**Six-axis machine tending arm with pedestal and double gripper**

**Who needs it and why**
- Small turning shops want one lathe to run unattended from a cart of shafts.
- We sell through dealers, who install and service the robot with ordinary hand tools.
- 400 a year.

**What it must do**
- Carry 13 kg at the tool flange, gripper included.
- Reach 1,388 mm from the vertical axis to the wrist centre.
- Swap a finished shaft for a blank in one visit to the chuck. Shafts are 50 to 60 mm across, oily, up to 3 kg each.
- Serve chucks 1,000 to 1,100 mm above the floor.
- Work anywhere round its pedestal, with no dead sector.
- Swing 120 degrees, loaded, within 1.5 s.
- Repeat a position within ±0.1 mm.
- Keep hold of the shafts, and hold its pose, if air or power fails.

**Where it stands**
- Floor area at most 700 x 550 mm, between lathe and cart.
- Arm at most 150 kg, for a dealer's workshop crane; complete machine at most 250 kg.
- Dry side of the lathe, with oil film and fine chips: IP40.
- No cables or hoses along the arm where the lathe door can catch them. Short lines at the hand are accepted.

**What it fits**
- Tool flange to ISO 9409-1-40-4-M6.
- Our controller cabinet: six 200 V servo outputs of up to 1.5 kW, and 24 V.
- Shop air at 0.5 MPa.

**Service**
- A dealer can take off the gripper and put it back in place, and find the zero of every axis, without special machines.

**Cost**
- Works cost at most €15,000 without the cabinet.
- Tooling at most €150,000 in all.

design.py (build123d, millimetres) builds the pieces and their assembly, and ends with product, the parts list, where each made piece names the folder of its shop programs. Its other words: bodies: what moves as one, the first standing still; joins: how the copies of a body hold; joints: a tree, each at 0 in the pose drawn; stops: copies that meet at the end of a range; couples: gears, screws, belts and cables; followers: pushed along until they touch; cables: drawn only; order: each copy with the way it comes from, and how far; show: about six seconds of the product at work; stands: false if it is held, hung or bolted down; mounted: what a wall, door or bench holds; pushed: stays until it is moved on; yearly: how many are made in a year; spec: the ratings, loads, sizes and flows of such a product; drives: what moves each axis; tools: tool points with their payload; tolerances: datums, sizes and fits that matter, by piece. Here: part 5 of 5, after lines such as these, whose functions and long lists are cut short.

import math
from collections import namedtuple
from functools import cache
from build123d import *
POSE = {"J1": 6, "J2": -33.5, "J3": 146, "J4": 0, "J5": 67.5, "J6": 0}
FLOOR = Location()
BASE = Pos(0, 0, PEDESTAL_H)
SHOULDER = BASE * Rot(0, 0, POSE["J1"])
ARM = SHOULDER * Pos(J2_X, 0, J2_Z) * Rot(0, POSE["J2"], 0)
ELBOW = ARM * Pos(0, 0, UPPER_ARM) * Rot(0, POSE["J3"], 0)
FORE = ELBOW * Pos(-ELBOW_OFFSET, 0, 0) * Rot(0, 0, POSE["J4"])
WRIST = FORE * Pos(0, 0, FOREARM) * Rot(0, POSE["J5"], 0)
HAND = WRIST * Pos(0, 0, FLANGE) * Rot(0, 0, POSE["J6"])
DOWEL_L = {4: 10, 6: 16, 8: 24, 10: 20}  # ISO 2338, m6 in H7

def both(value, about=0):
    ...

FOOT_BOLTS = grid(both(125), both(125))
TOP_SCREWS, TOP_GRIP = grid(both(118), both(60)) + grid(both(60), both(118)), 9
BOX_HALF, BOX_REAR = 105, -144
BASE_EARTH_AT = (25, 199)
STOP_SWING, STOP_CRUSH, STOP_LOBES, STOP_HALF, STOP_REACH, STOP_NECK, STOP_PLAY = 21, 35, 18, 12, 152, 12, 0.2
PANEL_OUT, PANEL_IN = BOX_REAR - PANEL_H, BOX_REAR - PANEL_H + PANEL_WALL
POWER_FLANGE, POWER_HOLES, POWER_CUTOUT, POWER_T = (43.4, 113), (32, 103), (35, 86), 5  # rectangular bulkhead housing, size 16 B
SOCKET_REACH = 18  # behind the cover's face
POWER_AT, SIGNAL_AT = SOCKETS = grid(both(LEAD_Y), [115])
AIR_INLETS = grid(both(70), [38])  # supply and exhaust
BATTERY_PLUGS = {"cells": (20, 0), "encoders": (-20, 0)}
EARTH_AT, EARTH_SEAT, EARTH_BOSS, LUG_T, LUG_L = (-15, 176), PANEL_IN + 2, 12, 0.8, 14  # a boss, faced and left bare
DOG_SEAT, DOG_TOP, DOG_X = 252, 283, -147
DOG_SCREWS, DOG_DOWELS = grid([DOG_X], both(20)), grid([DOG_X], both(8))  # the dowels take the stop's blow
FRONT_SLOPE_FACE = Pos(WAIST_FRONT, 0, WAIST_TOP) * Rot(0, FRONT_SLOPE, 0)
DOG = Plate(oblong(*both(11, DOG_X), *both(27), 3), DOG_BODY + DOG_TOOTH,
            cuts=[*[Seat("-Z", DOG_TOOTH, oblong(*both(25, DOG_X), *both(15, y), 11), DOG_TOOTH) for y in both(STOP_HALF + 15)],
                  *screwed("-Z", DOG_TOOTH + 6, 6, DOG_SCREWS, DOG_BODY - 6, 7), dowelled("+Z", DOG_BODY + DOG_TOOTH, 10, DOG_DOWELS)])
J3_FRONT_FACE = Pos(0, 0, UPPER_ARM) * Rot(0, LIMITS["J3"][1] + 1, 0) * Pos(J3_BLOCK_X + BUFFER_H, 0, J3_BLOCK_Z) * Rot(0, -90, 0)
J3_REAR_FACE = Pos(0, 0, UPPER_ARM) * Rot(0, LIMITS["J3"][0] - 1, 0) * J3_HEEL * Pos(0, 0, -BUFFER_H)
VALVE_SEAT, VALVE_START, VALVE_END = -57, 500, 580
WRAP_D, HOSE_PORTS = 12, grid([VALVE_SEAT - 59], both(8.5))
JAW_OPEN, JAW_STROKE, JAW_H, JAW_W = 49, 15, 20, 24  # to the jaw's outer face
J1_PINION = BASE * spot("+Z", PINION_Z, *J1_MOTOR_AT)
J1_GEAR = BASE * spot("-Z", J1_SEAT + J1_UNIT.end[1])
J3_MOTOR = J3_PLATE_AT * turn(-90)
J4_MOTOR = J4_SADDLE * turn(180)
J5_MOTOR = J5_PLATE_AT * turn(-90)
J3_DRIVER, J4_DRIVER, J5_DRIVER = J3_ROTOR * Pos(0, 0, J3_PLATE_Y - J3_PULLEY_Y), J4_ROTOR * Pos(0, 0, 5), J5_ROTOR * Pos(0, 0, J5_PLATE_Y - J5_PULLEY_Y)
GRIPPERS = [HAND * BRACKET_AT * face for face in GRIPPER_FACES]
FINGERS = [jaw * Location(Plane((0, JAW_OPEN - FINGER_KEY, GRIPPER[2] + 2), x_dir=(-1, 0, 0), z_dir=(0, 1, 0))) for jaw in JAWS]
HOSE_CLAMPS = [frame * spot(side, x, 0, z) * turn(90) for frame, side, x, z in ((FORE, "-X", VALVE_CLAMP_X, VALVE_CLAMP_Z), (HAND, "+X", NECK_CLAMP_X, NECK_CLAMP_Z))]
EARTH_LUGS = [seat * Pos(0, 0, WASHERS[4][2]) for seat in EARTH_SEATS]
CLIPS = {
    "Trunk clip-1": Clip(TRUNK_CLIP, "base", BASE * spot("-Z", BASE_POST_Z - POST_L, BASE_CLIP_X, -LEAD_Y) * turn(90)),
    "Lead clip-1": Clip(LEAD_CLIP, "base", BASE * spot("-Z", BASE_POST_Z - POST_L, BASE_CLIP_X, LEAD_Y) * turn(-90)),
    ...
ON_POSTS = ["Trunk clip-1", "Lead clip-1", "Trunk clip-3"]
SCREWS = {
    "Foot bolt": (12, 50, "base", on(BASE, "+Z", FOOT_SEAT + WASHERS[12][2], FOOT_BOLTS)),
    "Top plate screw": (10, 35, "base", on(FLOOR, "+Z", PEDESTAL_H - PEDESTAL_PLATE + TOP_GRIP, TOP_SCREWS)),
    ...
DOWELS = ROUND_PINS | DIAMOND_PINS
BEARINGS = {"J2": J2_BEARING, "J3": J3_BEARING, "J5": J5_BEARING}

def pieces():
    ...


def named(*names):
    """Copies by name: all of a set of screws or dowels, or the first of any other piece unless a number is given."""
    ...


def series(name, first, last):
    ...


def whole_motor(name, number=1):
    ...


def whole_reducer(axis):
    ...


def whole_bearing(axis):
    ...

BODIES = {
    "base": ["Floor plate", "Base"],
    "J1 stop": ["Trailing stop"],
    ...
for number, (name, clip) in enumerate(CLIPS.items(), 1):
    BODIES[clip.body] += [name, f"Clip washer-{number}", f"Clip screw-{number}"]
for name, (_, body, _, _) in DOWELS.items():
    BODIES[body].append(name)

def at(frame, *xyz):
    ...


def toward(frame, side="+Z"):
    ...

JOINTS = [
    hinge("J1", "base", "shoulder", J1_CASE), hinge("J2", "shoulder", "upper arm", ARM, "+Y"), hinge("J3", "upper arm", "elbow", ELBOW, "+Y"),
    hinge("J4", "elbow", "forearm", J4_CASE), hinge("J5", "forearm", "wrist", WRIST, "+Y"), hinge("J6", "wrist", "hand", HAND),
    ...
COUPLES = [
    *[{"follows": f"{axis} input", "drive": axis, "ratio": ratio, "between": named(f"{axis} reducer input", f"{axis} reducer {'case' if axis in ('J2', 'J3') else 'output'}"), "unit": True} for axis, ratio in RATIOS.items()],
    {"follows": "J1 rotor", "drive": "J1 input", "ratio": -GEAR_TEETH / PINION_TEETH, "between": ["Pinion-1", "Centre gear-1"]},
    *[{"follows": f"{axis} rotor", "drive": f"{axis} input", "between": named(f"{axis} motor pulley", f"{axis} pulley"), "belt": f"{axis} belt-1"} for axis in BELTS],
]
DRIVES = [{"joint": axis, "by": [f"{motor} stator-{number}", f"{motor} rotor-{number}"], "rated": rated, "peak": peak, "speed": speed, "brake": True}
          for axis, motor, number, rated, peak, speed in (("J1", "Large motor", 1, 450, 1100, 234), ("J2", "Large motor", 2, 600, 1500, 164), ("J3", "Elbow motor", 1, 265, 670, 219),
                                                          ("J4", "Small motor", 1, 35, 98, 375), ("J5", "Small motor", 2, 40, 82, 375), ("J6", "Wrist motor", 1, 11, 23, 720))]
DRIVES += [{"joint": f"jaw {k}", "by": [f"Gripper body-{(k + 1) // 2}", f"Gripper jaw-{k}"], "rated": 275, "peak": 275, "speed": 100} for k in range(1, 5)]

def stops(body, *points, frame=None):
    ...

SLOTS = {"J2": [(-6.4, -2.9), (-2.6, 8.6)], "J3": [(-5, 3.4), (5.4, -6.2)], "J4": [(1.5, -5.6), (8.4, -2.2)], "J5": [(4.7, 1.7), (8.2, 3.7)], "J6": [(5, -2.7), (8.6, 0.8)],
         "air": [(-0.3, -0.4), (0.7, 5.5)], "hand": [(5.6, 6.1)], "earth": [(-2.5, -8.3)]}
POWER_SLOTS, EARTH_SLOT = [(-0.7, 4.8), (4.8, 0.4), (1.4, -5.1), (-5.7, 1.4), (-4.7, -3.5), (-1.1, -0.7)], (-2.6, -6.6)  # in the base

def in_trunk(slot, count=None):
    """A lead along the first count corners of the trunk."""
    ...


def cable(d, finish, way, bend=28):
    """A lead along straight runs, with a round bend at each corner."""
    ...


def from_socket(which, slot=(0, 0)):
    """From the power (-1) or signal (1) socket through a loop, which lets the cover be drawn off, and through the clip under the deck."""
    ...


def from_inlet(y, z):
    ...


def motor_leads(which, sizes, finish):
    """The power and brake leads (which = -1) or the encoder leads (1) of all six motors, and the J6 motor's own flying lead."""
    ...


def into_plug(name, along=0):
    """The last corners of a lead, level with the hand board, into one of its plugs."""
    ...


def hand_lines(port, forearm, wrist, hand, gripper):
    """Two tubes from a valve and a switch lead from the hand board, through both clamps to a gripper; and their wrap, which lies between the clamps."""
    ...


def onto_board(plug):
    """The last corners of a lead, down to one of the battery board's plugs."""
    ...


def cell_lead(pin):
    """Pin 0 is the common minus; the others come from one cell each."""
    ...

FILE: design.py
def backup_lead(pole):
    """From the signal socket to the battery board; pole is 1 for plus, -1 for minus."""
    y, z = SIGNAL_AT[0], SIGNAL_AT[1] + 13 + pole
    way = stops("base", (PANEL_OUT + SOCKET_REACH, y, z), (PANEL_OUT + 28, y, z), (PANEL_OUT + 26, 20, 140 + pole))
    return cable(1.6, "red plastic" if pole > 0 else "black plastic", way + onto_board((BATTERY_PLUGS["encoders"][0], pole)), 8)


def earth_lead(way, body, lug):
    return cable(2.5, "green and yellow plastic", way + stops(body, (0, -LUG_L - 14, 2.1), (0, -LUG_L, 2.1), frame=lug), 10)


def from_frame(x, y, z):
    """From the earth terminal on top of the power socket's frame, up to the height z."""
    return stops("base", (x, y, POWER_AT[1] + POWER_CUTOUT[1] / 2 - 2), (x, y, z))


CABLES = [
    *motor_leads(-1, (7, 7, 6, 5, 5, 4), "black rubber"),
    *motor_leads(1, (3,) * 6, "#6a3fa0 plastic"),
    *[cable(6, "#3f7fd0 plastic", from_inlet(*inlet) + in_trunk(slot) + stops("forearm", (-36, y, 462), (-36, y, 533), (VALVE_SEAT, y, 533)), 20)
      for inlet, slot, y in zip(AIR_INLETS, SLOTS["air"], both(6))],
    cable(4, "grey plastic", from_socket(1) + in_trunk(*SLOTS["hand"]) + stops("forearm", (14, 20, 450), (14, 30, 484), (14, 68, 492)) + into_plug("trunk"), 13),
    cable(3, "grey plastic", stops("forearm", (VALVE_SEAT, 6, 547), (-42, 6, 547), (-42, 38, 526), (-28, 42, 486), (28, 68, 486), (46, 68, 515)) + into_plug("valves"), 10),
    *[cell_lead(pin) for pin in range(5)], backup_lead(1), backup_lead(-1),
    earth_lead(from_frame(EARTH_SEAT + 2.6, POWER_AT[0] + 6, EARTH_AT[1]), "base", EARTH_LUGS[0]),
    earth_lead(from_socket(-1, EARTH_SLOT) + in_trunk(*SLOTS["earth"], 3), "shoulder", EARTH_LUGS[1]),
    earth_lead(from_frame(BOX_REAR - 5, POWER_AT[0] - 6, 186) + stops("base", (BOX_REAR - 5, 75, 186), (BOX_REAR - 2.6, 75, BASE_EARTH_AT[1])), "base", EARTH_LUGS[2]),
    # Between its clamps each line is long enough for a whole turn of J6 each way, at any angle of J5.
    *hand_lines(HOSE_PORTS[0], [(-105, -45, 612), (-66, -100, 636), (35, -106, 652)], [(108, -70, 100)],
                [(-21, -62, 66), (-100, -56, 106), (-122, 8, 84), (-62, 28, 52), (-16, 58, 30), (68, 48, -14)], GRIPPERS[1]),
    *hand_lines(HOSE_PORTS[1], [(-108, 45, 614), (-60, 140, 680), (30, 200, 756)], [(-110, 140, 20), (-144, 0, 18), (-84, -44, 72)], [(-30, -60, 2), (66, -50, -18)], GRIPPERS[0]),
]


# ---------------------------------------------------------------- order of assembly
def put(frame, side, travel, *names):
    return {"put": named(*names), "from": toward(frame, side), "travel": travel}


def first(*names):
    return {"put": named(*names)}


def drive(name, start=1, count=None):
    """A step for screws that point the same way."""
    _, length, _, places = SCREWS[name]
    return put(places[start - 1], "+Z", length + 6, *series(name, start, start + count - 1 if count else len(places)))


def pin(name, start=1, count=None):
    """A step for dowels that point the same way."""
    d, _, _, places = DOWELS[name]
    return put(places[start - 1], "+Z", 2 * DOWEL_L[d], *series(name, start, start + count - 1 if count else len(places)))


def group(name, *steps):
    return {"group": name, "steps": list(steps)}


def motor_with_pulley(axis, motor, number, holder, frame, driver, set_screw):
    """The pulley goes on first, unless it is too wide to pass through the motor's holder."""
    pulley = [put(driver, "+Z", 40, f"{axis} motor pulley"), put(driver, "+X", 12, f"Set screw-{set_screw}")]
    mount = [put(frame, "+Z", 45, holder), drive(f"{axis} motor screw")]
    return group(f"{axis} motor", first(*whole_motor(motor, number)), *(mount + pulley if axis == "J5" else pulley + mount))


def belt_on(axis):
    return {"put": [f"{axis} belt-1"], "in_place": "wound"}  # an endless belt, slipped over its pulleys before the motor is drawn back


def by_way(frame, name, *legs):
    """A step along legs (side, length), as seen from the piece's seat outward."""
    return {"put": [name], "path": [list(Vector(toward(frame, side)) * length) for side, length in legs]}


def post_on(name):
    return put(CLIPS[name].place, "+Z", 12, f"Clip post-{ON_POSTS.index(name) + 1}")


def clip_on(name):
    """The clip is sprung round the leads, and its screw closes it."""
    number, place = list(CLIPS).index(name) + 1, CLIPS[name].place
    return [put(place, "+Z", 6, name), put(place, "+Z", 6, f"Clip washer-{number}"), drive("Clip screw", number, 1)]


def earth_on(number):
    return [*[put(EARTH_LUGS[number - 1], "+Z", 8, f"{name}-{number}") for name in ("Earth washer", "Earth lug")], drive("Earth screw", number, 1)]


# Screws go in with medium thread locker, which also seals those in the J1 gear case; the earth screws go in dry.
# The faces of that case, the J1 output's face round its grease ports, the valve manifold's, and every cover and lid get liquid gasket.
ORDER = [
    first("Floor plate"), put(FLOOR, "+Z", 40, "Column"), put(FLOOR, "+Z", 40, "Column flange"),
    put(FLOOR, "+Z", 20, *series("Levelling shim", 1, len(TOP_SCREWS))), put(FLOOR, "+Z", 40, "Top plate"), drive("Top plate screw"), pin("Foot dowel"), pin("Foot diamond pin"),
    group("J1 motor", first(*whole_motor("Large motor")), put(J1_PINION, "+Z", 40, "Pinion"), put(J1_PINION, "+X", 12, "Set screw-1")),
    group("J1 reducer", first(*whole_reducer("J1")), put(J1_GEAR, "+Z", 30, "Centre gear"), drive("Centre gear screw")),
    group("base", first("Base"), put(BASE, "+Z", 90, "J1 seal"), put(BASE, "+Y", 20, "Screw plug-1"), put(BASE, "-Z", 230, "@J1 motor"), drive("J1 motor screw"),
          put(BASE, "+Z", 80, "@J1 reducer"), drive("J1 case screw"), put(BASE, "+Z", 35, *series("Stop bar", 1, 2)), put(BASE, "+Z", 35, "Trailing stop"), post_on("Trunk clip-1"), post_on("Lead clip-1")),
    group("shoulder", first("Shoulder"), pin("J1 dowel"), pin("Dog dowel"), put(SHOULDER, "-Z", 30, "Stop dog"), drive("Dog screw"), put(SHOULDER, "-Y", 20, "Screw plug-2", "Screw plug-3"),
          put(SHOULDER * FRONT_SLOPE_FACE, "+Z", 20, *series("J2 buffer", 1, 2)), put(SHOULDER, "+Z", 20, *series("J2 buffer", 3, 4))),
    group("upper arm", first("Upper arm"), pin("J3 hub dowel"), put(ARM, "-Y", 30, *whole_bearing("J2")), put(ARM * J3_FRONT_FACE, "+Z", 20, *series("J3 buffer", 1, 2)),
          put(ARM * J3_REAR_FACE, "+Z", 20, *series("J3 buffer", 3, 4))),
    group("tool flange", first("Tool flange"), pin("J6 dowel")),
    group("J6 drive", first(*whole_reducer("J6")), put(WRIST, "-Z", 30, *whole_motor("Wrist motor")), drive("J6 motor screw"), put(WRIST, "+Z", 20, "@tool flange"), drive("Tool flange screw")),
    group("nose", first("Nose cap"), put(WRIST, "+Z", 15, "J6 seal")),
    group("wrist", first("Wrist housing"), pin("J5 output dowel"), put(WRIST, "+Y", 20, *whole_bearing("J5"))),
    motor_with_pulley("J5", "Small motor", 2, "J5 motor plate", J5_MOTOR, J5_DRIVER, 4),
    group("J3 hub", first("J3 hub"), pin("J3 output dowel")),
    group("J4 hub", first("J4 hub"), pin("J4 output dowel"), put(FORE, "+Z", 115, "J4 cable tube"), drive("J4 tube screw")),
    group("forearm", first("Forearm"), pin("J4 hub dowel"), put(FORE, "-Z", 40, "@J4 hub"), drive("J4 hub screw"), drive("Forearm screw")),
    group("J4 reducer", first(*whole_reducer("J4")), put(ELBOW, "-Z", 20, "J4 pulley"), drive("J4 pulley screw")),
    motor_with_pulley("J4", "Small motor", 1, "J4 motor saddle", J4_MOTOR, J4_DRIVER, 3),
    group("elbow", first("Elbow block"), put(ELBOW, "-Y", 85, *whole_reducer("J3")), drive("J3 case screw"), put(ELBOW, "-Y", 12, *series("J3 grease plug", 1, 2)),
          put(ELBOW, "+Y", 20, *whole_bearing("J3")), put(ELBOW, "+Z", 90, "@J4 reducer"), drive("J4 case screw"), put(ELBOW, "+X", 8, *series("Belt shim", 1, 4)),
          put(ELBOW, "+X", 60, "@J4 motor"), drive("Saddle screw"), belt_on("J4"), post_on("Trunk clip-3"), put(ELBOW, "+X", 45, "J4 motor cover"), drive("J4 cover screw"),
          put(ELBOW, "+Z", 100, "@forearm"), drive("J4 output screw"), put(FORE, "+Z", 20, "Forearm lid-2"), drive("Forearm lid screw", 5, 4),
          put(FORE, "+Z", 130, "@wrist"), put(FORE, "-Y", 50, *whole_reducer("J5")), drive("J5 case screw"), put(FORE, "+Y", 110, "J5 output screw"),
          # The J6 motor's leads go in ahead of it and out through the bearing; the trunnion is slipped over them.
          put(WRIST, "+Z", 130, "@J6 drive"), put(WRIST, "+Z", 30, "@nose"), drive("Nose screw"),
          put(FORE, "+Y", 35, "J5 trunnion"), drive("J5 trunnion screw"), put(FORE, "-Y", 40, "J5 pulley"), drive("J5 pulley screw"),
          put(FORE, "-Y", 120, "@J5 motor"), drive("J5 plate screw"), belt_on("J5"),
          put(FORE, "+Y", 15, *series("Standoff", 5, 8)), put(FORE, "+Y", 15, "Hand board"), drive("Hand board screw"), put(FORE, "-X", 20, "Valve set", *series("Lead bush", 1, 2)), drive("Valve screw")),
    motor_with_pulley("J3", "Elbow motor", 1, "J3 motor plate", J3_MOTOR, J3_DRIVER, 2),
    group("connector cover", first("Connector cover"), put(BASE, "-X", 30, "Power socket", "Signal socket", "Air inlet-1", "Air inlet-2"), drive("Socket screw"), drive("Power socket screw"),
          put(BASE, "+X", 25, "Cell holder", *series("Air inlet nut", 1, 2), *series("Standoff", 1, 4)), drive("Cell holder screw"), *earth_on(1),
          put(BASE, "+X", 20, "Battery board"), drive("Battery board screw"), put(BASE, "+X", 25, *series("Backup cell", 1, 4))),
    group("valve cover", first("Valve cover"), put(FORE, "+Z", 11, *series("Grommet", 1, 2))),
    # The arm is built on a stand that is open below.
    group("arm", first("@base"), put(BASE, "+Z", 60, "@shoulder"), put(BASE, "+Z", 20, *series("Output washer", 1, 8)), drive("J1 output screw"),
          put(BASE, "+Z", 200, "J1 cable tube"), drive("J1 tube screw"),
          put(ARM, "+Z", 260, "@upper arm"), pin("J2 dowel"), put(ARM, "+Y", 90, *whole_reducer("J2")), drive("J2 case screw"), put(ARM, "+Y", 20, *series("Screw plug", 4, 5)),
          put(ARM, "-Y", 20, *series("Output washer", 9, 16)), drive("J2 output screw"), put(ARM, "-Y", 210, *whole_motor("Large motor", 2)), drive("J2 motor screw"),
          put(ARM, "-Y", 190, "J2 cable guide"), drive("Guide screw"), put(ARM, "-Y", 80, "J2 trunnion"), drive("J2 trunnion screw"),
          put(ELBOW, "-X", 220, "@elbow"), put(ARM, "-Y", 45, "@J3 hub"), drive("J3 output screw"), drive("J3 hub screw"),
          put(ARM, "+Y", 50, "J3 trunnion"), drive("J3 trunnion screw"), put(ARM, "-Y", 50, "J3 pulley"), drive("J3 pulley screw"),
          put(ARM, "-Y", 180, "@J3 motor"), drive("J3 plate screw"), belt_on("J3"),
          *[step for name in CLIPS for step in clip_on(name)], *earth_on(2), *earth_on(3), put(FORE, "+Y", 15, "Lead coupler", "Encoder coupler"), drive("Coupler screw"),
          put(ARM, "-Y", 12, "Zero plug-1"), put(ARM, "+Y", 12, "Zero plug-2"), put(FORE, "+Y", 12, "Wrist zero plug"),
          put(BASE, "-X", 40, "@connector cover"), drive("Connector cover screw"), put(BASE, "-Z", 20, "Bottom plate"), drive("Bottom plate screw"),
          by_way(SHOULDER, "Waist cover-1", ("+Z", 12), ("-X", 220)), drive("Waist cover screw", 1, 2), drive("Waist cover screw", 3, 2),
          put(ARM, "-Y", 40, "Shoulder cover"), drive("Shoulder cover screw"), put(ARM, "+Y", 50, "Reducer cover"), drive("Reducer cover screw"),
          put(ARM, "-Y", 40, "Elbow cover"), drive("Elbow cover screw"), drive("Elbow cover tip screw"), put(ARM, "+Y", 40, "Cable cover"), drive("Cable cover screw"),
          put(ELBOW, "-X", 20, "Elbow lid"), drive("Lid screw"), put(FORE, "+Y", 20, "Forearm lid-1"), drive("Forearm lid screw", 1, 4),
          put(FORE, "-X", 75, "@valve cover"), drive("Valve cover screw"),
          put(FORE, "-Y", 40, "Forearm cover-1"), drive("Forearm flange screw", 1, 2), drive("Forearm cover screw", 1, 3),
          put(FORE, "+Y", 40, "Forearm cover-2"), drive("Forearm flange screw", 3, 2), drive("Forearm cover screw", 4, 3)),
    put(BASE, "+Z", 60, "@arm"),
    *[by_way(BASE, f"{name}-{k}", ("+Z", 56), ("+Y" if y > 0 else "-Y", 150)) for name in ("Foot washer", "Foot bolt") for k, (_, y) in enumerate(FOOT_BOLTS, 1)],
    group("grippers", first("Gripper bracket"),
          *[step for k, gripper in enumerate(GRIPPERS) for step in (
              pin("Gripper dowel", k + 1, 1), pin("Gripper diamond pin", k + 1, 1), put(gripper, "+Z", 20, f"Gripper body-{k + 1}", *series("Gripper jaw", 2 * k + 1, 2 * k + 2)),
              drive("Gripper screw", 4 * k + 1, 4), put(gripper, "+X", 10, *series("Air elbow", 2 * k + 1, 2 * k + 2)))],
          *[step for k, finger in enumerate(FINGERS, 1) for step in (
              put(finger, "+Z", 15, f"Finger-{k}"), drive("Finger screw", 2 * k - 1, 2), put(finger, "-Z", 10, f"V pad-{k}"), drive("Pad screw", 2 * k - 1, 2))]),
    pin("Dowel"), put(HAND, "+Z", 20, "Gripper neck"), drive("Neck screw"), pin("Bracket dowel"), put(HAND, "+Z", 20, "@grippers"), drive("Bracket screw"),
    *[step for k, clamp in enumerate(HOSE_CLAMPS, 1) for step in (put(clamp, "+Z", 10, f"Hose clamp half-{k}"), put(clamp, "+Z", 10, f"Hose clamp half-{k + 2}"), drive("Hose clamp screw", k, 1))],
    group("duct", first("Duct back"), put(FLOOR, "-Y", 20, "Duct near side"), put(FLOOR, "+Y", 20, "Duct far side")), put(FLOOR, "-X", 60, "@duct"), drive("Duct screw"),
]


def pose(seconds, jaws=(0, 0), **angles):
    move = {name: angles.get(name, POSE[name]) - POSE[name] for name in POSE}
    return {"move": move | {f"jaw {k + 1}": jaws[k // 2] * JAW_STROKE for k in range(4)}, "seconds": seconds}


AT_CART = dict(J1=-25, J2=28, J3=112, J5=-5, J6=90)
AT_CHUCK = dict(J1=95, J2=22, J3=88, J4=90, J5=45)

# The dog's two dowels both take the stop's blow, so both are round, and the second hole is held true to the first
DOG_HOLES = {name: {"general": "ISO 2768-mK", "datums": [[DOG_X + 8, 0, face], [*DOG_DOWELS[0], face + into]], "features": [{"at": [*place, face + into], "size": "H7", "position": 0.01} for place in DOG_DOWELS]}
             for name, face, into in (("Shoulder", DOG_SEAT, 2), ("Stop dog", DOG.thickness, -2))}

product = {
    "name": "Six-axis machine tending robot arm, 13 kg, on a pedestal, with a double gripper",
    "yearly": 400,
    "pieces": pieces(),
    "bodies": {body: named(*names, *[name for name, screw in SCREWS.items() if screw[2] == body]) for body, names in BODIES.items()},
    "joins": [["Column-1", "Floor plate-1", "weld"], ["Column flange-1", "Column-1", "weld"],  # MAG, all round
              ["Duct near side-1", "Duct back-1", "weld"], ["Duct far side-1", "Duct back-1", "weld"],  # TIG, ground flush
              ["J1 seal-1", "Base-1", "press"], ["J6 seal-1", "Nose cap-1", "press"], *[[bar, "Base-1", "press"] for bar in series("Stop bar", 1, 2)],
              *[[*pair, "press"] for pair in zip(named("Zero plug-1", "Zero plug-2", "Wrist zero plug", "Lead bush-1", "Lead bush-2"), named("Shoulder", "Upper arm", *["Forearm"] * 3))],
              *[[dowel, f"{host}-1", "press"] for name, (_, _, host, _) in DOWELS.items() for dowel in named(name)],  # m6 or r6 in H7
              *[[cell, "Cell holder-1", "snap"] for cell in series("Backup cell", 1, 4)], *[[grommet, "Valve cover-1", "snap"] for grommet in series("Grommet", 1, 2)],
              *[[f"{axis} bearing outer ring-1", housing, "glue"] for axis, housing in zip(BEARINGS, named("Upper arm", "Elbow block", "Wrist housing"))]],
    "tolerances": DOG_HOLES,
    "joints": JOINTS,
    "couples": COUPLES,
    "followers": [{"joint": "J1 stop", "between": ["Trailing stop-1", "Stop dog-1"], "pushed": True}],
    "stops": [{"joint": "J1 stop", "at": end, "between": ["Trailing stop-1", bar]} for end, bar in ((-2 * STOP_SWING, "Stop bar-2"), (0, "Stop bar-1"))],
    "drives": DRIVES,
    "tools": [{"on": "Tool flange-1", "at": at(HAND, 0, 0, 0), "payload_kg": 13}],  # in use, the gripper's 4.6 kg is part of the 13
    # Supply, all from the controller's cabinet, whose two-channel stop circuit cuts the amplifiers and drops the brakes:
    #   200 V three-phase from six servo amplifiers, by the power socket: J1 and J2 9 A (27 peak) on 1.5 mm2, J3 4.8 A (14) on 0.75 mm2,
    #     J4 and J5 1.4 A (4.2) on 0.5 mm2, J6 0.8 A (2.4) on 0.3 mm2; each motor's black lead also carries its earth and its brake's pair.
    #     J6's two leads end at unlike couplers under the far forearm cover, which take that motor's flying leads:
    #     6 pins for the phases, earth and brake; 8 pins for the encoder's supply, serial pair, backup and screen, with one spare.
    #     The socket's six 40 A pins take J1 and J2; its eight 16 A pins J3, J4 and two brake returns; its twelve 10 A pins J5, J6 and six brake feeds.
    #     Its frame takes the motors' earths and is wired to bare seats on the connector cover, the base and the shoulder; the other links are earthed by their motors.
    #     The amplifiers trip on overcurrent, and on a motor's thermal protector, which is wired to that motor's encoder and reported on its serial pair.
    #   24 V, 3 A for the six brakes, from the amplifiers' brake outputs, in the same leads.
    #   5 V, 0.6 A and a serial pair for each encoder, by the signal socket, in the violet leads.
    #   3.6 V, 0.3 mA from the backup cells, through a diode each and a fuse on the battery board, to the signal socket's backup pins, and on in the violet leads.
    #   24 V, 0.5 A for the hand board, by the signal socket, in the grey lead: four outputs to the valves, four inputs from the grippers' switches.
    #     The board's lamps are for service, with the cover off.
    #     Of the signal socket's 37 pins the encoders take 24, the backup 2, the hand board 10 and the screens 1.
    #   Air at 0.5 MPa comes to the valves in one blue tube, and the exhaust goes back in the other.
    #     If it fails, the pilot check valves shut the air in the grippers, and their springs keep them closed.
    #   Each wrap holds the two tubes and the switch lead of one gripper.
    "cables": CABLES,
    "order": ORDER,
    "show": [pose(1.2, **AT_CART), pose(0.3, (1, 0), **AT_CART), pose(1.5, (1, 0), **AT_CHUCK), pose(0.3, (1, 1), **AT_CHUCK),
             pose(0.9, (1, 1), **AT_CHUCK, J6=180), pose(0.3, (0, 1), **AT_CHUCK, J6=180), pose(1.5, (0, 1)), pose(0.3)],
    "stands": False,
    "mounted": ["Floor plate-1"],
    "spec": {"grams": 218000, "mates": [["Tool flange-1", "PCD 40"]],
             "flows": [{"of": "air", "bar": 5, "in": at(BASE, PANEL_OUT - 13, *AIR_INLETS[0]), "out": at(BASE, PANEL_OUT + 17, *AIR_INLETS[0]), "bore": 3.5}]},
}
